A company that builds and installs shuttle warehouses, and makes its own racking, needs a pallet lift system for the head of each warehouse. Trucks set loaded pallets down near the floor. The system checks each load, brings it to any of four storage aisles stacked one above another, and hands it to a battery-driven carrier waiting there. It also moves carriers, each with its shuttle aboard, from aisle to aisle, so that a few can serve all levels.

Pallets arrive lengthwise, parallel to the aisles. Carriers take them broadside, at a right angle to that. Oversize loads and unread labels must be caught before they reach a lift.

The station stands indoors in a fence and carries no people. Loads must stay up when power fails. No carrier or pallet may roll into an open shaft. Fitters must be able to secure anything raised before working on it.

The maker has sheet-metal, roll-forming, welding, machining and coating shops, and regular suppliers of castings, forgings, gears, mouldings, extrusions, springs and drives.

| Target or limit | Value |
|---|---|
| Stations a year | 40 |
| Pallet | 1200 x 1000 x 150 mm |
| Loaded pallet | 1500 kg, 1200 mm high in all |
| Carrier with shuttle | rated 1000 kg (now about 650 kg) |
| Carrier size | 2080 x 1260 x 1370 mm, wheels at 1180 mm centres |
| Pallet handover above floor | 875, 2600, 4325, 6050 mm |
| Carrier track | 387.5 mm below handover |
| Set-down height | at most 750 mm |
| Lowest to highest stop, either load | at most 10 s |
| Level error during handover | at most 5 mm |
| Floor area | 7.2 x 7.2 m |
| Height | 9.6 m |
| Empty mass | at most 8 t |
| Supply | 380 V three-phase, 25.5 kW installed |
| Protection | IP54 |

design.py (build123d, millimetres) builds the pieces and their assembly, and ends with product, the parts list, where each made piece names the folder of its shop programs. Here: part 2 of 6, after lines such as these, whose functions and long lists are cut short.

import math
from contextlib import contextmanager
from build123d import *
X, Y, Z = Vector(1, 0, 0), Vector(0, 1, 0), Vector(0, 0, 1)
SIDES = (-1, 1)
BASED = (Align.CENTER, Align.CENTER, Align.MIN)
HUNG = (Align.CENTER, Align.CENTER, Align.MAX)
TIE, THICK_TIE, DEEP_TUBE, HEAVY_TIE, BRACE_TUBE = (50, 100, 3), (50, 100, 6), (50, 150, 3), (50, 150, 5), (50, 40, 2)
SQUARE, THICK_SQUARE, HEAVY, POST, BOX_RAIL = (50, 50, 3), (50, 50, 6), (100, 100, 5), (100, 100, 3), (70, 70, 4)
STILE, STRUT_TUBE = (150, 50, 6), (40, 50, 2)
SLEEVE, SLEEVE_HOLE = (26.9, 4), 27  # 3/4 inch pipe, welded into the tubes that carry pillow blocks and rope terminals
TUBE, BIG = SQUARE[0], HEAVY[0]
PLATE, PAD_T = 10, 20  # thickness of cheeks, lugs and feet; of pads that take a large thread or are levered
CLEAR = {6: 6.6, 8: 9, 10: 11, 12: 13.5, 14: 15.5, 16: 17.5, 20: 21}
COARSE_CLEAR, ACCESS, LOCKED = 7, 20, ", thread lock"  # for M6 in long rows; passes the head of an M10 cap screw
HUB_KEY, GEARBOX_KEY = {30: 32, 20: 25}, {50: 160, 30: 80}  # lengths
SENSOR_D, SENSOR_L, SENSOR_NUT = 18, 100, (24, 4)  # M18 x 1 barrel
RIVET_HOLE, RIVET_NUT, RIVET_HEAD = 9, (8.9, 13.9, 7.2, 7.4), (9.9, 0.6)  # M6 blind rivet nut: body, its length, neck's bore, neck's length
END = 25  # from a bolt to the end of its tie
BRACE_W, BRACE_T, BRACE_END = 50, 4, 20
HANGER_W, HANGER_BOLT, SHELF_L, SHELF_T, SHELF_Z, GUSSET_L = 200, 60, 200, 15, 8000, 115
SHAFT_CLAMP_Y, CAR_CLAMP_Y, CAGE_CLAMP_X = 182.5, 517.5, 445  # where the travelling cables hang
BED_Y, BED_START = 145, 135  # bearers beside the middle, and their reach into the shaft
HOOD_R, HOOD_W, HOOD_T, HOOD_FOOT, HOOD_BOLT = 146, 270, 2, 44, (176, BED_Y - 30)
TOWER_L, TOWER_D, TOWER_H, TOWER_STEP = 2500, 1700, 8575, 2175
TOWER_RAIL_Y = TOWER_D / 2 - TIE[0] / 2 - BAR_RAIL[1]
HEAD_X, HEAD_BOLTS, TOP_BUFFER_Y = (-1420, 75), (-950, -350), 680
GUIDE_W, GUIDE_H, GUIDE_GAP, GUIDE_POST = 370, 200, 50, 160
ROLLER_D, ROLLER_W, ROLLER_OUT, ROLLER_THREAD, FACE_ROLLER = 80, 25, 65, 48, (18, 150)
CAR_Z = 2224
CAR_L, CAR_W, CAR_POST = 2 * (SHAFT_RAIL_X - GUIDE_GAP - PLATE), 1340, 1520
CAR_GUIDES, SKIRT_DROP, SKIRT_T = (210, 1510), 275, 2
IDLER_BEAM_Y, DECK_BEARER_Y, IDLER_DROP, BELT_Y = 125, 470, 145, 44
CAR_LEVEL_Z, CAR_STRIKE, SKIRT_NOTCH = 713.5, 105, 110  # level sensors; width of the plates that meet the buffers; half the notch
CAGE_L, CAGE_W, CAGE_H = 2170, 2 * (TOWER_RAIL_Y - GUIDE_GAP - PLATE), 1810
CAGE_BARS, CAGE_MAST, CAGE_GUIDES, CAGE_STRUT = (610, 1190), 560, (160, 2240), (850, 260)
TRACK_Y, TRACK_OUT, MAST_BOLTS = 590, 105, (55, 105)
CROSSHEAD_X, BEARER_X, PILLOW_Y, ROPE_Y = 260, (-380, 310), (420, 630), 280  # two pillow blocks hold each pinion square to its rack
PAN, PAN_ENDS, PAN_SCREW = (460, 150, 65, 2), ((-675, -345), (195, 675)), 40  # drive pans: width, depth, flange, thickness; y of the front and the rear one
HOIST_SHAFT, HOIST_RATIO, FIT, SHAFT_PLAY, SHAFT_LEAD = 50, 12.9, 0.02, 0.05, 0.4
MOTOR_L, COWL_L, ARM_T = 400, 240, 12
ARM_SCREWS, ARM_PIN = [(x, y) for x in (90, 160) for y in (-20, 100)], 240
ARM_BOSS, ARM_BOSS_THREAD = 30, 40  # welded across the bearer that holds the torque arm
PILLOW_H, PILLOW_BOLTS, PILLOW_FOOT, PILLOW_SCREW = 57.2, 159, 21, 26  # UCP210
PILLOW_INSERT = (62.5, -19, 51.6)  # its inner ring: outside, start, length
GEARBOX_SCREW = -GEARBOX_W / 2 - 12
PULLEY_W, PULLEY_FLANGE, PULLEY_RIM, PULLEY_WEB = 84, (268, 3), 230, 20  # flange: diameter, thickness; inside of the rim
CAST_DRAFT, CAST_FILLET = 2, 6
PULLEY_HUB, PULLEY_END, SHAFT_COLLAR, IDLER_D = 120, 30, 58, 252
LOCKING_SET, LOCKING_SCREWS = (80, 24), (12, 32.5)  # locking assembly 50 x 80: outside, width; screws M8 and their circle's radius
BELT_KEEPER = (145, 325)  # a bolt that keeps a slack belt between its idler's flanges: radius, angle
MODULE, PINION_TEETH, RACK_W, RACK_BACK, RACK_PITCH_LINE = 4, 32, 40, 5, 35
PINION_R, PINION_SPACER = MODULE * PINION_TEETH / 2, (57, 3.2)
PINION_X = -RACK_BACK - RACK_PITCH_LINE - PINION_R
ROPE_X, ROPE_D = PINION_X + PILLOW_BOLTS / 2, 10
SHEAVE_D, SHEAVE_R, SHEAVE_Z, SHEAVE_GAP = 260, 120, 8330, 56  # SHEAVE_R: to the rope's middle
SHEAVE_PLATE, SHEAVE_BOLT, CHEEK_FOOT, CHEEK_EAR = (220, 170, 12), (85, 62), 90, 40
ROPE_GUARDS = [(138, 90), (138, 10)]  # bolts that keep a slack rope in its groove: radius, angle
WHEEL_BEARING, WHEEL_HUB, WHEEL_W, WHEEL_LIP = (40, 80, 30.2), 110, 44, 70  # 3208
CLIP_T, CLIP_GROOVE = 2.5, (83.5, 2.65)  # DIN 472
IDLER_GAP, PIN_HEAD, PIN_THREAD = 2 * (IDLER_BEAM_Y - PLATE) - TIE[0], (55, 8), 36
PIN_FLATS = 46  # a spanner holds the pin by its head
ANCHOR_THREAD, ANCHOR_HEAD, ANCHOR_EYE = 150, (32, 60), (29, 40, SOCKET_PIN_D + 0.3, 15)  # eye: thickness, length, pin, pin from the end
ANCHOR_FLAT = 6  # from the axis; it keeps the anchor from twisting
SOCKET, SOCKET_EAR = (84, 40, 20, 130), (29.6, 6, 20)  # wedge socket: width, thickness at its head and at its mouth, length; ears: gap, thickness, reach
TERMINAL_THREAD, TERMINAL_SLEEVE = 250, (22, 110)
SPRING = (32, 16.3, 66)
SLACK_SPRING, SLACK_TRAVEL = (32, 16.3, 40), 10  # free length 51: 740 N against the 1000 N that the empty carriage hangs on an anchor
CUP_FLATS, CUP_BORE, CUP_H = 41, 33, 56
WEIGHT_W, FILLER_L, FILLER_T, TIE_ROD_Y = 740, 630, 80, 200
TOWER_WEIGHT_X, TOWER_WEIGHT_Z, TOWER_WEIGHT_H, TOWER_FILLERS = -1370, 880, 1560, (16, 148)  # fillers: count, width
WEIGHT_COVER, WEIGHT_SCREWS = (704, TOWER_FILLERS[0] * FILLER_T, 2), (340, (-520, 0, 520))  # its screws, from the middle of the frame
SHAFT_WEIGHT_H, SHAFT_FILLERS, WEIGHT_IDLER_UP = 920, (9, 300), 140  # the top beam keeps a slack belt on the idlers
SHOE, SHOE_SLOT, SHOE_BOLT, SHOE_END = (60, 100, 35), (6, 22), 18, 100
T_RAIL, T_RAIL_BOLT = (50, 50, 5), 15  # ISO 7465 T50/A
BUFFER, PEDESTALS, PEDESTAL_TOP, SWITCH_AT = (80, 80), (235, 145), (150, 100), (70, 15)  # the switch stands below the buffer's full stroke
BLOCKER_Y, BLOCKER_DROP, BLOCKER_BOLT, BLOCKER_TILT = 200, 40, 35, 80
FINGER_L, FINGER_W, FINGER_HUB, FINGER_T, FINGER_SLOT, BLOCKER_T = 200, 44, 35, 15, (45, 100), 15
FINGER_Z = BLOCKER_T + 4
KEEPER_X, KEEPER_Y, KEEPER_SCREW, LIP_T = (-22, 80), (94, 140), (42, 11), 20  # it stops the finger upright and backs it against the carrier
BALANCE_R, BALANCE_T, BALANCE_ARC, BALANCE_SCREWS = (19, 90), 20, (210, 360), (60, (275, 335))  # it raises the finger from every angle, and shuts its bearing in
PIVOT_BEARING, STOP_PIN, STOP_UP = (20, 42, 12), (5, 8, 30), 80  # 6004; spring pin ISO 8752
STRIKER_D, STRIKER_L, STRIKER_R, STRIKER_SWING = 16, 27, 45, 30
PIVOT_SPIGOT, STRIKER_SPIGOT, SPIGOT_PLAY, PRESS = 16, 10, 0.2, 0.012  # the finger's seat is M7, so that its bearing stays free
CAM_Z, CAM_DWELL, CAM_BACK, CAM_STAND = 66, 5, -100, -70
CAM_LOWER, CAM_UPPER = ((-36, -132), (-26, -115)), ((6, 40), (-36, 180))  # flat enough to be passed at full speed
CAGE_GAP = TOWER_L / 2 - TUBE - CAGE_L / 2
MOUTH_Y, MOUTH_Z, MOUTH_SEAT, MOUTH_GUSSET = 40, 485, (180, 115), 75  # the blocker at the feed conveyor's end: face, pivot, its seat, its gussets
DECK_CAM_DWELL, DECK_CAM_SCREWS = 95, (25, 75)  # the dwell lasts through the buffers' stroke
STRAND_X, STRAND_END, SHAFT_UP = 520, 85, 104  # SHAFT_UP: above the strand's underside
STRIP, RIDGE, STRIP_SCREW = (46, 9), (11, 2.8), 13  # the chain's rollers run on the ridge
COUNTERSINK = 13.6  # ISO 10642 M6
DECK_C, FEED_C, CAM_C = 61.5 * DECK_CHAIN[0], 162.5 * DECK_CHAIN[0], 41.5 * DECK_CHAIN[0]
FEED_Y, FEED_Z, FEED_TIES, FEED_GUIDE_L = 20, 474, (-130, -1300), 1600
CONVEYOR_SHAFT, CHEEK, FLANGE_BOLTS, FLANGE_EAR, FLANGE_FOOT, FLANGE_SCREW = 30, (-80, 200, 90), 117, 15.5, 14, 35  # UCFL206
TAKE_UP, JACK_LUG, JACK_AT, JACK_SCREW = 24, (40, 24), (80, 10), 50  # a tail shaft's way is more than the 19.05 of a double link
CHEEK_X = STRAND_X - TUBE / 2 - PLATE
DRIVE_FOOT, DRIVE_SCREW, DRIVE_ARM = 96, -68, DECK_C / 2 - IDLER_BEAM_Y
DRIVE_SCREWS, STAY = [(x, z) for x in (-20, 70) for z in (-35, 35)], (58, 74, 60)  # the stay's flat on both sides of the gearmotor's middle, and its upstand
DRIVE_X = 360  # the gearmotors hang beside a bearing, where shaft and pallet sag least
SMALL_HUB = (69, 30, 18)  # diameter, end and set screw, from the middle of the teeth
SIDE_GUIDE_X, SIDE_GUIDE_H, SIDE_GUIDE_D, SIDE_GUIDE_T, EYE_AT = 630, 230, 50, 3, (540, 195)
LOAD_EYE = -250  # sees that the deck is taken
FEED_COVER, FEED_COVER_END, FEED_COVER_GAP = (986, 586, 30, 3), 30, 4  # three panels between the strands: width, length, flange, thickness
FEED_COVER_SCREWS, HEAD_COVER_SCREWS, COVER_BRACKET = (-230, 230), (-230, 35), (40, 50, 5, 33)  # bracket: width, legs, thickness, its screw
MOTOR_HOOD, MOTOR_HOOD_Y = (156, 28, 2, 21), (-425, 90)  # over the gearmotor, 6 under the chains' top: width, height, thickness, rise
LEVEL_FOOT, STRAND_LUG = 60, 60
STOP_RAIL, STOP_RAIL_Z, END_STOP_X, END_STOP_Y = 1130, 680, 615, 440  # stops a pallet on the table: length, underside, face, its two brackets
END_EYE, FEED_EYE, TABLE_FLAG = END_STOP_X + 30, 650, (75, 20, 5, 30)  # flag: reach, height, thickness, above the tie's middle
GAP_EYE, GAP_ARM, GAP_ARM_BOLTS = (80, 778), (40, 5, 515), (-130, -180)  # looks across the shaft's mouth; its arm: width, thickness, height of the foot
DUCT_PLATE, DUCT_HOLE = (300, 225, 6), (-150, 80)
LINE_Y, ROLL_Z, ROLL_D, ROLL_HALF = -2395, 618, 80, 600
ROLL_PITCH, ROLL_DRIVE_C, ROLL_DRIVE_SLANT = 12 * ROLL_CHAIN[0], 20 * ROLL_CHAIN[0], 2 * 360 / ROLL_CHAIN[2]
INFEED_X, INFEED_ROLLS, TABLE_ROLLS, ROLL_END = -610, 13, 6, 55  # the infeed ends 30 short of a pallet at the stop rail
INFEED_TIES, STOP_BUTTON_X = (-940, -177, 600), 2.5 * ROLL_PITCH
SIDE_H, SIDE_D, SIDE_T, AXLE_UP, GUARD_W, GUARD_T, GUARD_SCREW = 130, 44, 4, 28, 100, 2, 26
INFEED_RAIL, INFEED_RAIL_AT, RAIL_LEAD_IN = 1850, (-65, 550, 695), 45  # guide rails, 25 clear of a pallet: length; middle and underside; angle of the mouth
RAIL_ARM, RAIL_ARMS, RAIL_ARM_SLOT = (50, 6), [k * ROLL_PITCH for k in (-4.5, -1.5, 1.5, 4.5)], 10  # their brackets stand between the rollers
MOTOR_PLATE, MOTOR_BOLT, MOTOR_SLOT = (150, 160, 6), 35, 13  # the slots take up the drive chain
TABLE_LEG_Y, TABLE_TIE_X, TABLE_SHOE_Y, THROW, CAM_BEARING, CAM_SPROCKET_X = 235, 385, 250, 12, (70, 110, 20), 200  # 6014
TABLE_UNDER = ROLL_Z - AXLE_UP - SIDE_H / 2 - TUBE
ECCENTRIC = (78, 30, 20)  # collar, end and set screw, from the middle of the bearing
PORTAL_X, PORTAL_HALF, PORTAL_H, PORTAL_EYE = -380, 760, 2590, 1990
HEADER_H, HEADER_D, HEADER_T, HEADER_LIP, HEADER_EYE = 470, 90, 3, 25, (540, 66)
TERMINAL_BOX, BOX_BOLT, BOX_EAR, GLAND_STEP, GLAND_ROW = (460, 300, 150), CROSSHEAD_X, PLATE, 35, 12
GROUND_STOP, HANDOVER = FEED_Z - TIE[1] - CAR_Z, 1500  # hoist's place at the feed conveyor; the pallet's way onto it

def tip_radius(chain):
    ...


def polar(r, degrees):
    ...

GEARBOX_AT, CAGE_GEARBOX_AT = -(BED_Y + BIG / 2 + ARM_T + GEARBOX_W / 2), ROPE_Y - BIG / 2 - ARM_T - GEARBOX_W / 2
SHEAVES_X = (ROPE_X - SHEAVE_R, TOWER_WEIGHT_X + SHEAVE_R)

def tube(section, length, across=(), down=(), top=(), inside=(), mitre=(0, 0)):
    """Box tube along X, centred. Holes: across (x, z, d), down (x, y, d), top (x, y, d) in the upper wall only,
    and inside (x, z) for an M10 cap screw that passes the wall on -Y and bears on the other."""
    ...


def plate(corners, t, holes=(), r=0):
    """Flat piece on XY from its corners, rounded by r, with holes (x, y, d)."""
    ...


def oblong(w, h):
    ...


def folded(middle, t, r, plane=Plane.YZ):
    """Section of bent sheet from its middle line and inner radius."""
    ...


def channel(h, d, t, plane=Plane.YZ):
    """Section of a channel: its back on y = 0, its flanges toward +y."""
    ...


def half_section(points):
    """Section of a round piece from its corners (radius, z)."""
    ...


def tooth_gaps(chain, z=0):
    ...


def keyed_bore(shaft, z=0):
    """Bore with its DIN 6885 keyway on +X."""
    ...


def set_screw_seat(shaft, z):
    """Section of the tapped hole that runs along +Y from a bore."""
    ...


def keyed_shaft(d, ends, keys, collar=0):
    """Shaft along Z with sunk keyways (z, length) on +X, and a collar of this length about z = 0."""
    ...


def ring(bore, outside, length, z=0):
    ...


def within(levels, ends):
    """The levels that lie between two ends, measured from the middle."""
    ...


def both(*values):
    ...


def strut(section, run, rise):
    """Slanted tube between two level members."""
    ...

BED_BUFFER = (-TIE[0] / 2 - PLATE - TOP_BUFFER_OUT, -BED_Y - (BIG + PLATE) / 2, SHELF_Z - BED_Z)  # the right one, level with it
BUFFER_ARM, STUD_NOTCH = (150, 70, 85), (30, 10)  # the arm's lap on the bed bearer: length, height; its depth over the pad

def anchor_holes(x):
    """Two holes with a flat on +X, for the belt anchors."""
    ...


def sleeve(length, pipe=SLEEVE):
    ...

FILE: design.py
def make_arm_boss():
    with BuildPart() as boss:
        Cylinder((ARM_BOSS - SPIGOT_PLAY) / 2, BIG, align=HUNG)
        Hole(8, ARM_BOSS_THREAD)
    return boss.part


def make_bed_lug():
    return plate(oblong(BIG, 110), PLATE, [(x, 55 - HEAVY_TIE[1] / 2, CLEAR[10]) for x in both(END)])


def make_buffer_arm():  # reaches from the machine bed over the carriage's end head
    (lap, h, deep), (x, _, z), root = BUFFER_ARM, BED_BUFFER, PLATE - BED_START
    pad, tip, low, high = z + SHELF_T, x - BUFFER[0] / 2, (BIG - h) / 2, (BIG + h) / 2
    with BuildPart() as arm:
        add(plate([(root, low), (root + lap, low), (root + lap, high), (root + lap / 3, pad + deep), (root - END, pad + deep), (tip, pad + END), (tip, pad), (root, pad)], PLATE, r=5))
        with BuildSketch():
            with Locations((x, pad)):
                RectangleRounded(STUD_NOTCH[0], 2 * STUD_NOTCH[1], 5)
        extrude(amount=PLATE, mode=Mode.SUBTRACT)
    return arm.part


def make_bed_anchor_plate():
    with BuildPart() as seat:
        with BuildSketch():
            RectangleRounded(100, 2 * BED_Y, 8)
        extrude(amount=SHELF_T)
        extrude(anchor_holes(0), amount=SHELF_T, mode=Mode.SUBTRACT)
    return seat.part


def make_pulley_hood():
    foot = HOOD_T / 2 - PILLOW_H
    with BuildPart() as hood:
        with BuildSketch():
            with BuildLine():
                FilletPolyline((HOOD_R + HOOD_FOOT, foot), (HOOD_R, foot), (HOOD_R, 0), radius=1.5 * HOOD_T)
                CenterArc((0, 0), HOOD_R, 0, 170)
            trace(line_width=HOOD_T)
        extrude(amount=HOOD_W / 2, both=True)
        with Locations(*[Location((HOOD_BOLT[0], -PILLOW_H, z), (90, 0, 0)) for z in both(HOOD_BOLT[1])]):
            Hole(CLEAR[10] / 2, HOOD_T)
    return hood.part


def make_head_side():
    return tube(HEAVY, HEAD_X[1] - HEAD_X[0], down=[(x - sum(HEAD_X) / 2, 0, CLEAR[12]) for x in HEAD_BOLTS])


def make_head_cross_beam():
    return tube(HEAVY, TOWER_D - BIG, top=[(y, 0, CLEAR[12]) for y in both(TOP_BUFFER_Y)])


def make_head_spine():
    return tube(HEAVY, SHEAVES_X[0] - SHEAVES_X[1] - BIG)


SHEAVE_BOLTS = [(x, y) for x in both(SHEAVE_BOLT[0]) for y in both(SHEAVE_BOLT[1])]


def make_sheave_seat():  # welded under a cross beam; it spreads the bolts along the rope's pull
    return plate(oblong(*SHEAVE_PLATE[:2]), PAD_T, [(x, y, 12) for x, y in SHEAVE_BOLTS], 8)


def make_sheave_plate():
    return plate(oblong(*SHEAVE_PLATE[:2]), SHEAVE_PLATE[2], [(x, y, CLEAR[12]) for x, y in SHEAVE_BOLTS], 8)


def wheel_cheek(width, reach, guards=(), bolt=10):
    """Carries a wheel's pin at the origin, reach below the edge that is welded; the last guard bolt stands on an ear."""
    side = [(CHEEK_FOOT / 2, -60), *[(width / 2, reach - 100)] * (width > CHEEK_FOOT), (width / 2, reach)]
    with BuildPart() as cheek:
        with BuildSketch() as outline:
            Polygon(*side, *[(-x, y) for x, y in side[::-1]], align=None)
            fillet(outline.vertices().group_by(Axis.Y)[0], 30)
            for r, angle in guards[-1:]:
                with Locations(polar(r / 2, angle)):
                    SlotCenterToCenter(r, CHEEK_EAR, rotation=angle)
            Circle(WHEEL_BEARING[0] / 2 + 0.15, mode=Mode.SUBTRACT)
            for guard in guards:
                with Locations(polar(*guard)):
                    Circle(CLEAR[bolt] / 2, mode=Mode.SUBTRACT)
        extrude(amount=PLATE)
    return cheek.part


def make_sheave_cheek():
    return wheel_cheek(SHEAVE_PLATE[0] - 20, TOWER_H - PAD_T - SHEAVE_PLATE[2] - SHEAVE_Z, ROPE_GUARDS)


def make_car_cheek():
    return wheel_cheek(CHEEK_FOOT, IDLER_DROP + TIE[1] - 20, [BELT_KEEPER], 12)


def make_weight_cheek():
    return wheel_cheek(STILE[0] - 20, WEIGHT_IDLER_UP)


# ---------------------------------------------------------------- Hoist parts

def wheel_bore():
    """Seat of the bearing 3208 with its lip and circlip groove, as (radius, z) from the open side down."""
    seat, w = WHEEL_BEARING[1] - FIT, WHEEL_BEARING[2]
    groove, gap = CLIP_GROOVE
    return [(seat / 2 + 1, WHEEL_W / 2), (seat / 2, WHEEL_W / 2 - 1), (seat / 2, w / 2 + gap), (groove / 2, w / 2 + gap), (groove / 2, w / 2), (seat / 2, w / 2),
            (seat / 2, -w / 2), (WHEEL_LIP / 2, -w / 2), (WHEEL_LIP / 2, -WHEEL_W / 2)]


SHEAVE_RIM, ROPE_GROOVE, GROOVE_FLANK = 40, ROPE_D + 0.6, 22.5  # ISO 16625: radius 0.53 d, 1.5 d deep, open by 45 degrees


def groove_flank(r, out):
    """Ends (radius, z) of the flank that touches an arc of r round the rope's middle and runs out to a radius."""
    dr, z = polar(r, 90 + GROOVE_FLANK)
    return (SHEAVE_R + dr, z), (out, z + (out - SHEAVE_R - dr) * math.tan(math.radians(GROOVE_FLANK)))


def make_sheave():
    rim, hub = SHEAVE_D / 2, WHEEL_HUB / 2
    (r0, z0), (r1, z1) = groove_flank(ROPE_GROOVE / 2, rim + 1)
    with BuildPart() as sheave:
        revolve(half_section([*wheel_bore(), (hub, -WHEEL_W / 2), (hub, -SHEAVE_RIM / 2), (rim, -SHEAVE_RIM / 2), (rim, SHEAVE_RIM / 2), (hub, SHEAVE_RIM / 2), (hub, WHEEL_W / 2)]), Axis.Z)
        with BuildSketch(Plane.XZ):
            with BuildLine():
                ThreePointArc((r0, z0), (SHEAVE_R - ROPE_GROOVE / 2, 0), (r0, -z0))
                Polyline((r0, -z0), (r1, -z1), (r1, z1), (r0, z0))
            make_face()
        revolve(axis=Axis.Z, mode=Mode.SUBTRACT)
    return sheave.part


def tooth_rim(chain):
    """Corners (radius, z) of the teeth, which narrow to their tips, from the lower face up."""
    tip, half, lead = tip_radius(chain), chain[3] / 2, 0.1 * chain[0]
    return [(tip - 4 * lead, -half), (tip, lead - half), (tip, half - lead), (tip - 4 * lead, half)]


def idler_pocket(hub, rim):
    """One side of an idler as it is cast: from this height of the hub down to the web, and up to that height of the rim."""
    web, slope = math.copysign(PULLEY_WEB / 2, hub), math.tan(math.radians(CAST_DRAFT))
    return [(WHEEL_HUB / 2 - abs(hub - web) * slope, hub), (WHEEL_HUB / 2, web), (PULLEY_RIM / 2, web), (PULLEY_RIM / 2 + abs(rim - web) * slope, rim)]


def cast_wheel(corners):
    with BuildPart() as wheel:
        revolve(half_section(corners), Axis.Z)
        fillet(wheel.edges().filter_by(GeomType.CIRCLE).filter_by(lambda edge: math.isclose(abs(edge.arc_center.Z), PULLEY_WEB / 2)), CAST_FILLET)
    return wheel.part


def make_idler_pulley():  # the belt's back runs on it
    (flange, t), side, hub = PULLEY_FLANGE, PULLEY_W / 2, WHEEL_W / 2
    half = [*idler_pocket(hub, side), (flange / 2, side), (flange / 2, side - t), (IDLER_D / 2, side - t)]
    return cast_wheel([*wheel_bore(), *[(r, -z) for r, z in half], *half[::-1]])


def sprocket(chain, shaft, hub, end, screw):
    half, bore = chain[3] / 2, shaft / 2
    with BuildPart() as wheel:
        revolve(half_section([(bore + 1, -half), *tooth_rim(chain), (hub / 2, half), (hub / 2, end), (bore + 1, end), (bore, end - 1), (bore, 1 - half)]), Axis.Z)
        extrude(tooth_gaps(chain), amount=half, both=True, mode=Mode.SUBTRACT)
        extrude(keyed_bore(shaft), amount=end, both=True, mode=Mode.SUBTRACT)
        extrude(set_screw_seat(shaft, screw), amount=hub / 2, mode=Mode.SUBTRACT)
    return wheel.part


def locking_bore(start, end):
    """Corners (radius, z) of the seat of a locking assembly and of the bore behind it, which centres the hub, from the open end down."""
    seat, floor, bore = LOCKING_SET[0] / 2, end - LOCKING_SET[1], HOIST_SHAFT / 2
    return [(seat + 1, end), (seat, end - 1), (seat, floor), (bore, floor), (bore, start + 1), (bore + 1, start)]


BACKLASH = 0.2


def make_pinion():
    base, root, tip = PINION_R * math.cos(math.radians(20)), PINION_R - 1.25 * MODULE, PINION_R + MODULE
    involute = lambda r: math.degrees(math.tan(math.acos(base / r)) - math.acos(base / r))
    half = lambda r: math.degrees((math.pi * MODULE / 2 - BACKLASH) / 2 / PINION_R) + involute(PINION_R) - involute(r)
    radii = [base + (tip - base) * k / 6 for k in range(7)]
    with BuildSketch() as tooth:
        with BuildLine():
            for side in SIDES:
                Spline(*[polar(r, side * half(r)) for r in radii])
            ThreePointArc(polar(tip, -half(tip)), (tip, 0), polar(tip, half(tip)))
            Polyline(polar(base, half(base)), polar(root - 1, half(base)), polar(root - 1, -half(base)), polar(base, -half(base)))
        make_face()
    with BuildPart() as pinion:
        revolve(half_section([*locking_bore(0, RACK_W), (root, 0), (root, RACK_W)]), Axis.Z)
        with BuildSketch():
            with PolarLocations(0, PINION_TEETH):
                add(tooth.sketch)
        extrude(amount=RACK_W, dir=Z)
    return pinion.part


PINION_AT = TOWER_RAIL_Y - RACK_W
PINION_SPACER_L = PINION_AT - PILLOW_Y[1] - sum(PILLOW_INSERT[1:])


def make_pinion_spacer():  # sets a pinion in line with its rack
    return sleeve(PINION_SPACER_L, PINION_SPACER)


def keyways(shaft, gearbox, hubs=()):
    return [(gearbox, GEARBOX_KEY[shaft])] + [(z, HUB_KEY[shaft]) for z in hubs]


DRIVE_SHAFT = (HOIST_SHAFT, (GEARBOX_AT + GEARBOX_SCREW - 16, BED_Y + 45), keyways(HOIST_SHAFT, GEARBOX_AT), 2 * (BELT_Y - PULLEY_END))  # both pulleys bear on its collar
CROSS_SHAFT = (HOIST_SHAFT, both(TOWER_RAIL_Y + 2), keyways(HOIST_SHAFT, CAGE_GEARBOX_AT))


def make_drive_shaft():
    return keyed_shaft(*DRIVE_SHAFT)


def make_cross_shaft():
    return keyed_shaft(*CROSS_SHAFT)


def make_torque_arm():
    pin = -PILLOW_H - BIG / 2
    corners = [(65, 125), (65, -45), (ARM_PIN - 45, pin - 35), (ARM_PIN + 35, pin - 35), (ARM_PIN + 35, pin + 35), (190, -25), (190, 125)]
    return plate(corners, ARM_T, [(x, y, CLEAR[12]) for x, y in ARM_SCREWS] + [(ARM_PIN, pin, CLEAR[16])], 12)


def pin_profile(gap):
    """From the thread's end to the head, which bears on z = 0."""
    r, shank = (WHEEL_BEARING[0] - FIT) / 2, gap + 2 * PLATE - 1
    return [(8.5, -shank - PIN_THREAD), (10, 1.5 - shank - PIN_THREAD), (10, -shank), (r - 1, -shank), (r, 1 - shank), (r, 0), (PIN_HEAD[0] / 2, 0), (PIN_HEAD[0] / 2, PIN_HEAD[1])]


def wheel_pin(gap):
    profile = pin_profile(gap)
    with BuildPart() as pin:
        revolve(half_section([(0, profile[0][1]), *profile, (0, profile[-1][1])]), Axis.Z)
        with Locations(*[(0, y, 0) for y in both((PIN_FLATS + PIN_HEAD[0]) / 2)]):
            Box(PIN_HEAD[0], *PIN_HEAD, align=BASED, mode=Mode.SUBTRACT)
    return pin.part


def make_sheave_pin():
    return wheel_pin(SHEAVE_GAP)


def make_idler_pin():
    return wheel_pin(IDLER_GAP)


SPACER = (WHEEL_BEARING[0] + 0.3, 50)
OUTER_SPACER, INNER_SPACER = (SHEAVE_GAP - WHEEL_BEARING[2]) / 2, 2 * BELT_Y - WHEEL_BEARING[2]
IDLER_SPACER = (IDLER_GAP - WHEEL_BEARING[2]) / 2 - BELT_Y


def make_outer_spacer():
    return ring(*SPACER, OUTER_SPACER)


def make_inner_spacer():
    return ring(*SPACER, INNER_SPACER)


def make_idler_spacer():
    return ring(*SPACER, IDLER_SPACER)


def make_belt_anchor():  # its eye takes a belt's wedge socket
    (d, length), (t, eye, pin, edge) = ANCHOR_HEAD, ANCHOR_EYE
    end = -ANCHOR_THREAD - length
    with BuildPart() as anchor:
        revolve(half_section([(0, 0), (6.5, 0), (8, -1.5), (8, -ANCHOR_THREAD), (d / 2, -ANCHOR_THREAD), (d / 2, end), (0, end)]), Axis.Z)
        with Locations(*[(0, y, end) for y in both((t + d) / 2)]):
            Box(d, d, eye, align=BASED, mode=Mode.SUBTRACT)
        with Locations((ANCHOR_FLAT + d / 2, 0, 0)):
            Box(d, d, ANCHOR_THREAD - 4, align=HUNG, mode=Mode.SUBTRACT)
        with Locations(Location((0, 0, end + edge), (90, 0, 0))):
            Hole(pin / 2)
    return anchor.part


def make_belt_socket():  # its pin is the origin; body and wedge as one
    (w, head, mouth, length), (gap, t, reach) = SOCKET, SOCKET_EAR
    with BuildPart() as socket:
        with BuildSketch(Plane.XZ):
            Polygon((-mouth / 2, -reach - length), (mouth / 2, -reach - length), (head / 2, -reach), (-head / 2, -reach), align=None)
        extrude(amount=w / 2, both=True)
        with BuildSketch(*[Plane.XZ.offset(y) for y in both((gap + t) / 2)]):
            Circle(ANCHOR_HEAD[0] / 2)
            Rectangle(ANCHOR_HEAD[0], reach, align=(Align.CENTER, Align.MAX))
            Circle(ANCHOR_EYE[2] / 2, mode=Mode.SUBTRACT)
        extrude(amount=t / 2, both=True)
    return socket.part


def make_rope_terminal():
    with BuildPart() as terminal:
        Cylinder(8, TERMINAL_THREAD, align=HUNG)
        with Locations((0, 0, -TERMINAL_THREAD)):
            Cylinder(TERMINAL_SLEEVE[0] / 2, TERMINAL_SLEEVE[1], align=HUNG)
    return terminal.part


def make_anchor_spring():
    return ring(SPRING[1], SPRING[0], SPRING[2])


def make_slack_spring():
    return ring(SLACK_SPRING[1], SLACK_SPRING[0], SLACK_SPRING[2])


def make_spring_cup():  # the anchor's nut; its rim carries the load
    with BuildPart() as cup:
        with BuildSketch():
            RegularPolygon(CUP_FLATS / 2, 6, major_radius=False)
        extrude(amount=CUP_H)
        Cylinder(CUP_BORE / 2, SLACK_SPRING[2], align=BASED, mode=Mode.SUBTRACT)
        Hole(8)
    return cup.part


# ---------------------------------------------------------------- Pallet carriage

def make_guide_plate():
    return plate(oblong(GUIDE_W, GUIDE_H), PLATE, [(x, 0, CLEAR[20]) for x in both((BOX_RAIL[0] + ROLLER_D) / 2)], 8)


def make_guide_lug():
    y, z = ROLLER_D / 2, FACE_ROLLER[1]
    corners = [(GUIDE_GAP, 30), (GUIDE_GAP, GUIDE_H / 2), (y + 26, GUIDE_H / 2), (y + 26, z + 26), (y - 26, z + 26), (y - 26, z - 40), (GUIDE_GAP - 12, 30)]
    return plate(corners, PAD_T, [(y, z, CLEAR[20])])


def make_car_sill():
    return tube(TIE, CAR_L, down=[(x, 0, CLEAR[10]) for x in both(SIDE_GUIDE_X + 30)], across=[(-CAM_STAND, z - TIE[1] / 2, CLEAR[10]) for z in DECK_CAM_SCREWS])


def make_car_end_sill():
    return tube(TIE, CAR_W - 2 * TUBE)


def make_idler_beam():
    return tube(TIE, CAR_L - 2 * TUBE, down=[(DRIVE_X, 0, CLEAR[10])] + [(x, 0, CLEAR[12]) for x in both(BOX_BOLT)])


LUG_X = STRAND_X + (TUBE + STRAND_LUG) / 2


def make_deck_bearer():
    return tube(TIE, CAR_L - 2 * TUBE, down=[(x, 0, CLEAR[10]) for x in both(LUG_X)])


def make_strike_plate():  # covers a buffer and the final limit switch beside it
    return plate(oblong(CAR_STRIKE, DECK_BEARER_Y - IDLER_BEAM_Y), SHELF_T, r=5)


def make_car_post():
    return tube(SQUARE, CAR_POST)


def make_car_head():
    return tube(DEEP_TUBE, CAR_L)


def make_car_end_head():
    return tube(DEEP_TUBE, CAR_W - 2 * TUBE, across=[(CAR_CLAMP_Y, 0, CLEAR[10])])


SKIRT_H = SKIRT_DROP + TIE[1] - 15


SKIRT_PLUGS = [(x, z + SKIRT_DROP - SKIRT_H / 2) for x in both((CAR_L - TUBE) / 2) for z in DECK_CAM_SCREWS]  # holes for plug welds to the sill


def make_front_skirt():
    screws = [(-CAM_STAND, z + SKIRT_DROP - SKIRT_H / 2, CLEAR[10]) for z in DECK_CAM_SCREWS]
    return plate(oblong(CAR_L, SKIRT_H), SKIRT_T, screws + [(x, z, COARSE_CLEAR) for x, z in SKIRT_PLUGS], 5)


def make_side_skirt():  # notched for the idlers and belts
    w, h, notch = CAR_W / 2, SKIRT_H / 2, SKIRT_NOTCH
    under = SKIRT_DROP - h + 15
    return plate([(-w, -h), (-notch, -h), (-notch, under), (notch, under), (notch, -h), (w, -h), (w, h), (-w, h)], SKIRT_T, r=5)


# ---------------------------------------------------------------- Carrier cage

def make_cage_side():  # lands on a buffer
    return tube(THICK_SQUARE, CAGE_L)


def make_cage_top_side():
    return tube(THICK_SQUARE, CAGE_L, down=[(x, 0, CLEAR[12]) for x in both(*[GUIDE_POST + x for x in MAST_BOLTS])])


def make_cage_cross_bar():
    return tube(SQUARE, CAGE_W - 2 * TUBE)


def make_cage_sill():  # the open end, which carries the blocker
    return tube(THICK_TIE, CAGE_W - 2 * TUBE, inside=[(BLOCKER_Y + y, -TUBE / 2) for y in both(BLOCKER_BOLT)])


def make_cage_post():
    return tube(SQUARE, CAGE_H - 2 * TUBE)


def make_cage_mast():
    return tube(SQUARE, CAGE_MAST - PAD_T)


def make_mast_cap():  # meets a buffer of the head
    return plate(oblong(BIG, BIG), SHELF_T, r=5)


def make_mast_foot():
    end = MAST_BOLTS[1] + END
    return plate([(-TUBE / 2, -TUBE / 2), (end, -TUBE / 2), (end, TUBE / 2), (-TUBE / 2, TUBE / 2)], PAD_T, [(x, 0, CLEAR[12]) for x in MAST_BOLTS])


CAGE_BAR_L = CAGE_L / 2 - GUIDE_POST - 1.5 * TUBE
CAGE_BAR_X = GUIDE_POST + (TUBE + CAGE_BAR_L) / 2


def make_cage_bar():
    return tube(SQUARE, CAGE_BAR_L, across=[(CAGE_CLAMP_X - CAGE_BAR_X, 0, CLEAR[10])])


def make_cage_short_bar():
    return tube(SQUARE, 2 * GUIDE_POST - TUBE)


def make_cage_strut():
    return strut(SQUARE, CAGE_STRUT[0] - CAGE_STRUT[1], CAGE_BARS[0] - 1.5 * TUBE)


def make_cage_track():
    return tube(THICK_SQUARE, CAGE_L + TRACK_OUT)


def pan_screws(ends):
    return ends[0] + PAN_SCREW, ends[1] - PAN_SCREW


def make_crosshead():
    return tube(HEAVY, CAGE_W - 2 * TUBE, down=[(0, 0, CLEAR[12])], top=[(y, 0, 6) for ends in PAN_ENDS for y in pan_screws(ends)])


def drive_pan(ends):
    """Closes the roof under the drive and catches its grease. Its flanges lie on z = 0, under the crossheads."""
    w, deep, flange, t = PAN
    half = [((w - t) / 2, t / 2 - deep), ((w - t) / 2, -t / 2), (w / 2 + flange, -t / 2)]
    with BuildPart() as pan:
        extrude(folded([(-y, z) for y, z in half[::-1]] + half, t, t), amount=(ends[1] - ends[0]) / 2, both=True)
        with Locations(*[(x, y) for x in within(pan_screws(ends), ends) for y in both(CROSSHEAD_X)]):
            Hole(COARSE_CLEAR / 2, t)
    return pan.part


def make_front_pan():
    return drive_pan(PAN_ENDS[0])


def make_rear_pan():
    return drive_pan(PAN_ENDS[1])


def make_pan_end():
    w, deep, _, t = PAN
    return plate(oblong(w - 2 * t - 0.5, deep - 2 * t), t, r=2 * t)


def make_drive_bearer():
    x = PINION_X - sum(BEARER_X) / 2
    return tube(HEAVY, BEARER_X[1] - BEARER_X[0], across=[(x - ARM_PIN, 0, ARM_BOSS)], down=[(x + dx, 0, SLEEVE_HOLE) for dx in both(PILLOW_BOLTS / 2)])


# ---------------------------------------------------------------- Counterweights

def weight_stile(height):
    return tube(STILE, height, top=[(x, y, 6) for x in both(height / 2 - SHOE_END) for y in both(SHOE_BOLT)])


def make_shaft_weight_stile():
    return weight_stile(SHAFT_WEIGHT_H)


def make_tower_weight_stile():
    with BuildPart() as stile:
        add(weight_stile(TOWER_WEIGHT_H))
        with Locations(*[Location((x, -STILE[0] / 2, WEIGHT_SCREWS[0] - (WEIGHT_W - STILE[1]) / 2), (90, 0, 0)) for x in WEIGHT_SCREWS[1]]):
            Hole(3, 2 * STILE[2])
    return stile.part


def make_weight_cover():  # hides the fillers; its origin is the middle of the frame
    (w, h, t), low = WEIGHT_COVER, STILE[1] - TOWER_WEIGHT_H / 2
    return plate([(x, y + low + h / 2) for x, y in oblong(w, h)], t, [(x, y, COARSE_CLEAR) for x in both(WEIGHT_SCREWS[0]) for y in WEIGHT_SCREWS[1]], 5)


def make_weight_beam():
    return tube(STILE, WEIGHT_W - 2 * STILE[1], down=[(x, 0, CLEAR[16]) for x in both(TIE_ROD_Y)] + [(x, 0, SLEEVE_HOLE) for x in both(ROPE_Y)])


def filler(width):
    return plate(oblong(FILLER_L, width), FILLER_T, [(x, 0, 18) for x in both(TIE_ROD_Y)], 10)


def make_wide_filler():
    return filler(SHAFT_FILLERS[1])


def make_narrow_filler():
    return filler(TOWER_FILLERS[1])


def make_guide_shoe():
    w, length, h = SHOE
    with BuildPart() as shoe:
        Box(w, length, h, align=BASED)
        with Locations((0, 0, h)):
            Box(SHOE_SLOT[0], length, SHOE_SLOT[1], align=HUNG, mode=Mode.SUBTRACT)
        with Locations(*[(x, 0, h) for x in both(SHOE_BOLT)]):
            CounterBoreHole(CLEAR[6] / 2, 6, 7)
    return shoe.part


# ---------------------------------------------------------------- Blockers

STOP_AT = Vector(-(FINGER_W + STOP_PIN[1]) / 2, STOP_UP).rotate(Axis.Z, BLOCKER_TILT)
KEEPER_HOLES = [(KEEPER_SCREW[0], sum(KEEPER_Y) / 2 + y) for y in both(KEEPER_SCREW[1])]
BALANCE_HOLES = [polar(BALANCE_SCREWS[0], a) for a in BALANCE_SCREWS[1]]
STRIKER_AT = polar(STRIKER_R, 270 - STRIKER_SWING)


def make_blocker_base():
    holes = [(0, 0, PIVOT_SPIGOT)] + [(x, BLOCKER_DROP, 10) for x in both(BLOCKER_BOLT)] + [(x, y, 10) for x, y in KEEPER_HOLES] + [(STOP_AT.X, STOP_AT.Y, STOP_PIN[1])]
    return plate([(-100, -30), (KEEPER_X[1], -30), (KEEPER_X[1], KEEPER_Y[1]), (-30, KEEPER_Y[1]), (-100, 45)], BLOCKER_T, holes, 8)


def keeper(start, t):
    (low, high), end = KEEPER_Y, KEEPER_X[1]
    return plate([(start, low), (end, low), (end, high), (start, high)], t, [(x, y, CLEAR[10]) for x, y in KEEPER_HOLES], 4)


def make_keeper_block():
    return keeper(FINGER_W / 2, PAD_T)


def make_keeper_lip():
    return keeper(KEEPER_X[0], LIP_T)


FINGER_SEAT = PIVOT_BEARING[2] + SPIGOT_PLAY  # depth to the shoulder behind the bearing's outer ring
PIVOT_SEAT = FINGER_Z + FINGER_T - FINGER_SEAT
PIVOT_PROFILE = [(PIVOT_SPIGOT / 2 - 1, 3), ((PIVOT_SPIGOT - SPIGOT_PLAY) / 2, 4), ((PIVOT_SPIGOT - SPIGOT_PLAY) / 2, BLOCKER_T), (13, BLOCKER_T), (13, PIVOT_SEAT), ((PIVOT_BEARING[0] - FIT) / 2, PIVOT_SEAT),
                 ((PIVOT_BEARING[0] - FIT) / 2, PIVOT_SEAT + PIVOT_BEARING[2] - 0.7), (PIVOT_BEARING[0] / 2 - 0.5, PIVOT_SEAT + PIVOT_BEARING[2] - 0.2)]
PIVOT_THREAD = 14


def make_blocker_pivot():  # plug welded from behind
    top = PIVOT_PROFILE[-1][1]
    with BuildPart() as pivot:
        revolve(half_section([(0, PIVOT_PROFILE[0][1]), *PIVOT_PROFILE, (0, top)]), Axis.Z)
        with Locations((0, 0, top)):
            Hole(3, PIVOT_THREAD)
    return pivot.part


def balance_sector(start):
    (inner, outer), end = BALANCE_R, BALANCE_ARC[1]
    with BuildSketch() as sector:
        with BuildLine():
            for r in (inner, outer):
                CenterArc((0, 0), r, start, end - start)
            for angle in (start, end):
                Line(polar(inner, angle), polar(outer, angle))
        make_face()
    return sector.sketch


def make_blocker_finger():
    w = FINGER_W / 2
    with BuildPart() as finger:
        with BuildSketch():
            Polygon((w, 0), (w, FINGER_L - 35), (8, FINGER_L), (-8, FINGER_L), (-w, FINGER_L - 35), (-w, 0), align=None)
            Circle(FINGER_HUB)
            add(balance_sector(BALANCE_ARC[0] + 20))
            with Locations((0, sum(FINGER_SLOT) / 2)):
                SlotOverall(FINGER_SLOT[1] - FINGER_SLOT[0], FINGER_T, rotation=90, mode=Mode.SUBTRACT)
            with Locations(*BALANCE_HOLES):
                Circle(3, mode=Mode.SUBTRACT)
        extrude(amount=FINGER_T, dir=Z)
        with Locations((0, 0, FINGER_T)):
            CounterBoreHole(BALANCE_R[0], (PIVOT_BEARING[1] - PRESS) / 2, FINGER_SEAT)
    return finger.part


def make_balance_weight():
    with BuildPart() as weight:
        extrude(balance_sector(BALANCE_ARC[0]), amount=BALANCE_T, dir=Z)
        with Locations(*BALANCE_HOLES):
            Hole(CLEAR[6] / 2)
        with Locations(STRIKER_AT):
            Hole(STRIKER_SPIGOT / 2)
    return weight.part


STRIKER_PROFILE = [(STRIKER_SPIGOT / 2 - 1, -12), ((STRIKER_SPIGOT - SPIGOT_PLAY) / 2, -11), ((STRIKER_SPIGOT - SPIGOT_PLAY) / 2, 0), (STRIKER_D / 2, 0), (STRIKER_D / 2, STRIKER_L)]


def make_striker():  # plug welded from behind
    with BuildPart() as striker:
        revolve(half_section([(0, STRIKER_PROFILE[0][1]), *STRIKER_PROFILE, (0, STRIKER_L)]), Axis.Z)
    return striker.part


CAM_FACE = -STRIKER_AT[0] - STRIKER_D / 2


def make_docking_cam():  # drawn where it stands to the blocker's pivot when the cage has docked
    dwell = [(CAM_FACE, y) for y in both(CAM_DWELL)]
    corners = [(CAM_BACK, CAM_LOWER[0][1]), *CAM_LOWER, *dwell, *CAM_UPPER, (CAM_BACK, CAM_UPPER[1][1])]
    return plate([(x, y + STRIKER_AT[1]) for x, y in corners], PLATE, r=10)


def make_cam_stand():
    return tube(SQUARE, CAGE_GAP - CAM_Z - PLATE)


DECK_CAM_Z = MOUTH_Z - CAR_Z - GROUND_STOP


def make_deck_cam():  # tips the feed conveyor's blocker, always from above
    corners = [(CAM_BACK, CAM_LOWER[0][1]), *CAM_LOWER, (CAM_FACE, -CAM_DWELL), (CAM_FACE, DECK_CAM_DWELL), (CAM_BACK, DECK_CAM_DWELL)]
    return plate([(x, y + STRIKER_AT[1]) for x, y in corners], PAD_T, [(CAM_STAND, z - DECK_CAM_Z, CLEAR[10]) for z in DECK_CAM_SCREWS], 10)


MOUTH_SEAT_TOP = BLOCKER_DROP + 30


def make_blocker_seat():
    w, h = MOUTH_SEAT
    return plate([(x, y + MOUTH_SEAT_TOP - h / 2) for x, y in oblong(w, h)], PLATE, [(x, BLOCKER_DROP, CLEAR[10]) for x in both(BLOCKER_BOLT)], 8)

def make_seat_gusset():  # from the seat back over the feed conveyor's first tie
    tie, top = MOUTH_Y - PLATE - FEED_TIES[0] - TUBE / 2, FEED_Z - MOUTH_Z
    return plate([(0, MOUTH_SEAT_TOP - MOUTH_SEAT[1]), (tie, top - TUBE + 6), (tie, top), (tie + TUBE - 6, top), (tie + TUBE - 6, top + 25), (0, MOUTH_SEAT_TOP)], PLATE)


# ---------------------------------------------------------------- Chain conveyors and table lift

def strip_screws(centres):
    length = centres - 2 * STRAND_END
    count = round(length / 500) + 1
    return [(k / (count - 1) - 0.5) * (round(length) - 60) for k in range(count)]


def strand(centres):
    """The return run of the chain goes through it."""
    return tube(DEEP_TUBE, round(centres - 2 * STRAND_END), top=[(x, STRIP_SCREW, RIVET_HOLE) for x in strip_screws(centres)])


def make_deck_strand():
    return strand(DECK_C)


def make_feed_strand():
    return strand(FEED_C)


def strip_section():
    """Extruded chain guide: the ridge on top, and below a groove for the heads of the rivet nuts."""
    (w, t), (ridge, rise), (near, far), deep = STRIP, RIDGE, [STRIP_SCREW + y for y in both(5.5)], RIVET_HEAD[1]
    top = [(w / 2, t), (ridge / 2, t), (ridge / 2, t + rise)]
    return [(-w / 2, 0), (near, 0), (near, deep), (far, deep), (far, 0), (w / 2, 0), *top, *[(-y, z) for y, z in top[::-1]]]


def wear_strip(centres):
    with BuildPart() as strip:
        with BuildSketch(Plane.YZ):
            Polygon(*strip_section(), align=None)
        extrude(amount=round(centres - 2 * STRAND_END) / 2, both=True)
        with Locations(*[(x, STRIP_SCREW, STRIP[1]) for x in strip_screws(centres)]):
            CounterSinkHole(COARSE_CLEAR / 2, COUNTERSINK / 2, counter_sink_angle=90)
    return strip.part


def make_deck_wear_strip():
    return wear_strip(DECK_C)


def make_feed_wear_strip():
    return wear_strip(FEED_C)


def bearing_cheek(way):
    """The shaft drops into its notch, and can move outward by this way."""
    start, end, h = CHEEK
    with BuildPart() as cheek:
        with BuildSketch():
            with Locations(((start + end - way) / 2, 0)):
                RectangleRounded(end - start + way, h, 8)
            with Locations((-way / 2, h / 2)):
                RectangleRounded(CONVEYOR_SHAFT + way + 3, h + CONVEYOR_SHAFT + 3, 15, mode=Mode.SUBTRACT)
            with Locations(*[(x - way / 2, 0) for x in both(FLANGE_BOLTS / 2)]):
                if way:
                    SlotCenterToCenter(way, CLEAR[14], mode=Mode.SUBTRACT)
                else:
                    Circle(CLEAR[14] / 2, mode=Mode.SUBTRACT)
        extrude(amount=PLATE)
    return cheek.part


def make_bearing_cheek():
    return bearing_cheek(0)


def make_take_up_cheek():
    return bearing_cheek(TAKE_UP)


def make_jack_lug():  # its screw pushes a tail shaft's bearing outward
    w, h = JACK_LUG
    return plate([(x, y + h / 2) for x, y in oblong(w, h)], PLATE, [(0, JACK_AT[1], 8)])


SMALL_KEY = 12  # from the middle of the teeth
CHAIN_SHAFT = (CONVEYOR_SHAFT, both(STRAND_X + SMALL_HUB[1] + 5), keyways(CONVEYOR_SHAFT, -DRIVE_X, both(STRAND_X + SMALL_KEY)))
CAM_SHAFT = (CONVEYOR_SHAFT, both(CHEEK_X + PLATE), keyways(CONVEYOR_SHAFT, 0, both(CAM_SPROCKET_X + SMALL_KEY) + [z + SMALL_KEY for z in both(TABLE_TIE_X)]))


def make_chain_shaft():
    return keyed_shaft(*CHAIN_SHAFT)


def make_cam_shaft():
    return keyed_shaft(*CAM_SHAFT)


def make_eccentric():  # its high side is +Y
    (seat, _, w), (collar, end, screw) = CAM_BEARING, ECCENTRIC
    with BuildPart() as cam:
        with BuildSketch(Plane.XY.offset(-w / 2)):
            with Locations((0, THROW)):
                Circle((seat + FIT) / 2)
        extrude(amount=w)
        chamfer(cam.edges().sort_by(Axis.Z)[0], 0.5)
        with BuildSketch(Plane.XY.offset(w / 2)):
            with Locations((0, THROW)):
                Circle(collar / 2)
        extrude(amount=end - w / 2)
        extrude(keyed_bore(CONVEYOR_SHAFT), amount=end, both=True, mode=Mode.SUBTRACT)
        extrude(set_screw_seat(CONVEYOR_SHAFT, screw), amount=collar, dir=-Y, mode=Mode.SUBTRACT)
    return cam.part


def stay(reach):
    """Torque arm under a conveyor's gearmotor: an angle, whose upstand takes the bending."""
    (near, far, h), t, start = STAY, SHAFT_UP - DRIVE_FOOT, DRIVE_SCREWS[0][0] - BRACE_END
    with BuildPart() as arm:
        extrude(folded([(-near, t / 2), (far + t / 2, t / 2), (far + t / 2, h)], t, 1.5 * t, Plane.YZ.offset(start)), amount=reach + END - start, dir=X)
        with Locations(*DRIVE_SCREWS):
            Hole(CLEAR[8] / 2)
        with Locations((reach, 0)):
            Hole(CLEAR[10] / 2)
    return arm.part


def make_drive_stay():
    return stay(DRIVE_ARM)


def make_lift_stay():
    return stay(CAM_C / 2 + TABLE_LEG_Y)


def make_strand_lug():
    return plate(oblong(STRAND_LUG, TUBE), PLATE, [(0, 0, CLEAR[10])])


def side_guide(length, bolts, eyes, arm=()):
    with BuildPart() as guide:
        extrude(channel(SIDE_GUIDE_H, SIDE_GUIDE_D, SIDE_GUIDE_T), amount=length / 2, both=True)
        with Locations(*[(x, 30, SIDE_GUIDE_T - SIDE_GUIDE_H / 2) for x in bolts]):
            Hole(CLEAR[10] / 2, SIDE_GUIDE_T)
        for x, z, d in [(x, EYE_AT[1], SENSOR_D) for x in eyes] + [(x, GAP_ARM[2] - FEED_Z, CLEAR[8]) for x in arm]:
            with Locations(Location((x, 0, z - SIDE_GUIDE_H / 2), (90, 0, 0))):
                Hole(d / 2, SIDE_GUIDE_T)
    return guide.part


def make_deck_side_guide():
    return side_guide(CAR_W, both((CAR_W - TUBE) / 2), [EYE_AT[0], LOAD_EYE])


FEED_GUIDE_Y = FEED_TIES[0] + END - FEED_GUIDE_L / 2
FEED_GUIDE_BOLTS = both(*[y - FEED_GUIDE_Y for y in FEED_TIES])


def make_feed_side_guide():
    return side_guide(FEED_GUIDE_L, FEED_GUIDE_BOLTS, both(FEED_EYE), [y - FEED_GUIDE_Y for y in GAP_ARM_BOLTS])


def make_gap_arm():  # x runs toward the shaft, y up from the floor
    (w, t, foot), (eye, top) = GAP_ARM, GAP_EYE
    with BuildPart() as arm:
        extrude(folded([(GAP_ARM_BOLTS[1] - w / 2, foot), (eye, foot), (eye, top + w / 2)], w, w / 2, Plane.XY), amount=t, dir=Z)
        with Locations(*[(x, foot) for x in GAP_ARM_BOLTS]):
            Hole(CLEAR[8] / 2)
        with Locations(GAP_EYE):
            Hole(SENSOR_D / 2)
    return arm.part


def make_duct_plate():  # leads pass through its hole, and are tied to its slots
    w, h, t = DUCT_PLATE
    side = [(w / 2, 0), (w / 2, -80), (w / 2 - 30, -110), (w / 2 - 30, -h)]
    with BuildPart() as sheet:
        add(plate([*[(-x, y) for x, y in side], *side[::-1]], t, [(0, *DUCT_HOLE)], 10))
        with BuildSketch():
            with Locations(*[(x, -END) for x in both(55)]):
                SlotOverall(60, 14)
        extrude(amount=t, mode=Mode.SUBTRACT)
    return sheet.part


COVER_SCREW_X = STRAND_X - TUBE / 2 - COVER_BRACKET[3]
FEED_COVERS = [(FEED_COVER_END - FEED_COVER[1] / 2 - k * (FEED_COVER[1] + FEED_COVER_GAP), FEED_COVER_SCREWS if k else HEAD_COVER_SCREWS) for k in range(3)]  # middle, screws


def feed_cover(screws, flanges):
    """Its underside is z = 0; the first flange hangs from the edge on -Y."""
    w, length, flange, t = FEED_COVER
    y = (length - t) / 2
    middle = [(-y, t - flange), (-y, t / 2)] + ([(y, t / 2), (y, t - flange)] if flanges == 2 else [(length / 2, t / 2)])
    with BuildPart() as cover:
        extrude(folded(middle, t, t), amount=w / 2, both=True)
        with Locations(*[(x, dy, t) for x in both(COVER_SCREW_X) for dy in screws]):
            Hole(COARSE_CLEAR / 2, t)
    return cover.part


def make_feed_cover():
    return feed_cover(FEED_COVER_SCREWS, 2)


def make_feed_head_cover():  # notched for the gearmotor's hood
    with BuildPart() as cover:
        add(feed_cover(HEAD_COVER_SCREWS, 1))
        with BuildSketch():
            with Locations((DRIVE_X, FEED_COVER[1] / 2)):
                Rectangle(MOTOR_HOOD[0], 2 * (FEED_COVER_END - MOTOR_HOOD_Y[0]))
        extrude(amount=FEED_COVER[3], mode=Mode.SUBTRACT)
    return cover.part


def make_motor_hood():
    with BuildPart() as hood:
        extrude(channel(*MOTOR_HOOD[:3]), amount=(MOTOR_HOOD_Y[1] - MOTOR_HOOD_Y[0]) / 2, both=True)
    return hood.part


def make_hood_end():
    w, h, t, _ = MOTOR_HOOD
    return plate(oblong(w - 2 * t - 0.5, h - 2 * t), t, r=2 * t)


def make_cover_bracket():  # its leg is welded to a strand on y = 0, and a panel lies on z = 0
    w, leg, t, screw = COVER_BRACKET
    with BuildPart() as bracket:
        extrude(folded([(t / 2, -leg), (t / 2, -t / 2), (leg, -t / 2)], t, t), amount=w / 2, both=True)
        with Locations((0, screw)):
            Hole(3, t)
    return bracket.part


def make_feed_tie():
    return tube(SQUARE, 2 * (SIDE_GUIDE_X + SIDE_GUIDE_D), down=[(x, 0, CLEAR[10]) for x in (0, DRIVE_X, *both(SIDE_GUIDE_X + 30))])


def make_leg_tie():
    return tube(SQUARE, 2 * STRAND_X - TUBE, down=[(0, 0, CLEAR[10])])


LEG_Z = LEVEL_FOOT + PAD_T


def make_feed_leg():
    return tube(SQUARE, FEED_Z - TUBE - LEG_Z)


def make_table_leg():
    return tube(SQUARE, FEED_Z - LEG_Z)


def make_infeed_leg():
    return tube(SQUARE, TABLE_UNDER - LEG_Z)


def make_leg_pad():
    return plate(oblong(TUBE + 10, TUBE + 10), PAD_T, [(0, 0, 16)], 5)


def make_end_stop():  # carries the stop rail; from the outer face of a strand, over its underside
    face, seat = END_STOP_X - STRAND_X - TUBE / 2, STOP_RAIL_Z - FEED_Z
    back, top, front = face + TUBE + END, seat + TUBE - PLATE, face + 5
    return plate([(0, 15), (back, 100), (back, top), (face + TUBE, top), (face + TUBE, seat), (front, seat), (front, 135), (0, 135)], PLATE, r=5)


def make_stop_rail():
    return tube(THICK_SQUARE, STOP_RAIL)


BLADE_X = TABLE_TIE_X + TUBE / 2 + SHOE[2] - SHOE_SLOT[1] + 1


def make_table_blade():  # guides a shoe of the table
    return plate(oblong(STRAND_X - TUBE / 2 - BLADE_X, 150), T_RAIL[2], r=3)


def make_table_flag():  # one sensor sees it with the table up, another with the table down
    reach, h, t, rise = TABLE_FLAG
    return plate([(0, -h / 2), (20, -h / 2), (40, rise - h / 2), (reach, rise - h / 2), (reach, rise + h / 2), (20, rise + h / 2), (0, h / 2)], t)


# ---------------------------------------------------------------- Roller conveyors and portal

def roll_places(count):
    return [(k - (count - 1) / 2) * ROLL_PITCH for k in range(count)]


def side_length(count):
    return round((count - 1) * ROLL_PITCH + 2 * ROLL_END)


def guard_screws(count):
    """The table has none in its middle, where a pallet on the chains sags over it."""
    return [0] * (count > TABLE_ROLLS) + both(side_length(count) / 2 - 100)


BUTTON_SCREWS = [(-20, -27), (20, 27)]


def roller_side(count, screws=()):
    with BuildPart() as side:
        extrude(channel(SIDE_H, SIDE_D, SIDE_T), amount=side_length(count) / 2, both=True)
        with BuildSketch(Plane.XZ):
            with Locations(*[(x, AXLE_UP) for x in roll_places(count)]):
                Circle(CLEAR[10] / 2)
            for place in screws:
                with Locations(place):
                    Circle(CLEAR[6] / 2)
        extrude(amount=-SIDE_T, mode=Mode.SUBTRACT)
        with Locations(*[(x, GUARD_SCREW, SIDE_H / 2) for x in guard_screws(count)]):
            Hole(CLEAR[6] / 2, SIDE_T)
    return side.part


def make_infeed_side():
    return roller_side(INFEED_ROLLS, [(-x - STOP_BUTTON_X, z) for x, z in BUTTON_SCREWS])


def make_table_side():
    return roller_side(TABLE_ROLLS)


def chain_guard(count):
    return plate(oblong(side_length(count), GUARD_W), GUARD_T, [(x, GUARD_W / 2 - SIDE_D + GUARD_SCREW, COARSE_CLEAR) for x in guard_screws(count)], 5)


def make_infeed_chain_guard():
    return chain_guard(INFEED_ROLLS)


def make_table_chain_guard():
    return chain_guard(TABLE_ROLLS)


def make_guard_end():  # closes the chain guard where the pallets are set down
    return plate(oblong(GUARD_W, SIDE_H), SIDE_T, r=5)


def make_infeed_rail():  # turned over, it serves the other side
    return tube(BRACE_TUBE, INFEED_RAIL, down=[(x - INFEED_RAIL_AT[0], 0, CLEAR[8]) for x in RAIL_ARMS], mitre=(RAIL_LEAD_IN, 0))


def make_infeed_rail_bracket():  # its leg is welded across both flanges of a side, on y = 0; its slot sets the rail, which lies on z = 0
    (w, t), (_, y, z) = RAIL_ARM, INFEED_RAIL_AT
    bolt, foot = y - ROLL_HALF - SIDE_D, TABLE_UNDER + TUBE - z
    with BuildPart() as bracket:
        extrude(folded([(bolt - BRACE_END, -t / 2), (t / 2, -t / 2), (t / 2, foot)], t, 8), amount=w / 2, both=True)
        with BuildSketch():
            with Locations((0, bolt)):
                SlotCenterToCenter(RAIL_ARM_SLOT, CLEAR[8], rotation=90)
        extrude(amount=-t, mode=Mode.SUBTRACT)
    return bracket.part


def make_infeed_tie():
    return tube(SQUARE, 2 * (ROLL_HALF + SIDE_D), down=[(0, 0, CLEAR[10])])


def make_table_tie():  # rests on the cams
    return tube(THICK_SQUARE, 2 * (ROLL_HALF + SIDE_D), top=[(y + dy, 0, 6) for y in both(TABLE_SHOE_Y) for dy in both(SHOE_BOLT)])


def make_motor_plate():
    w, up, t = MOTOR_PLATE
    with BuildPart() as sheet:
        add(plate([(-w / 2, -w / 2), (w / 2, -w / 2), (w / 2, up), (-w / 2, up)], t, r=8))
        with BuildSketch():
            with Locations(polar(-MOTOR_SLOT / 2, ROLL_DRIVE_SLANT)):
                SlotCenterToCenter(MOTOR_SLOT, 50.2, rotation=ROLL_DRIVE_SLANT)
                with GridLocations(2 * MOTOR_BOLT, 2 * MOTOR_BOLT, 2, 2):
                    SlotCenterToCenter(MOTOR_SLOT, CLEAR[8], rotation=ROLL_DRIVE_SLANT)
        extrude(amount=t, mode=Mode.SUBTRACT)
    return sheet.part


PORTAL_POST, POST_ENTRY = PORTAL_H - PLATE, 75
POST_HOLES = (POST_ENTRY, PORTAL_H - HEADER_H / 2)
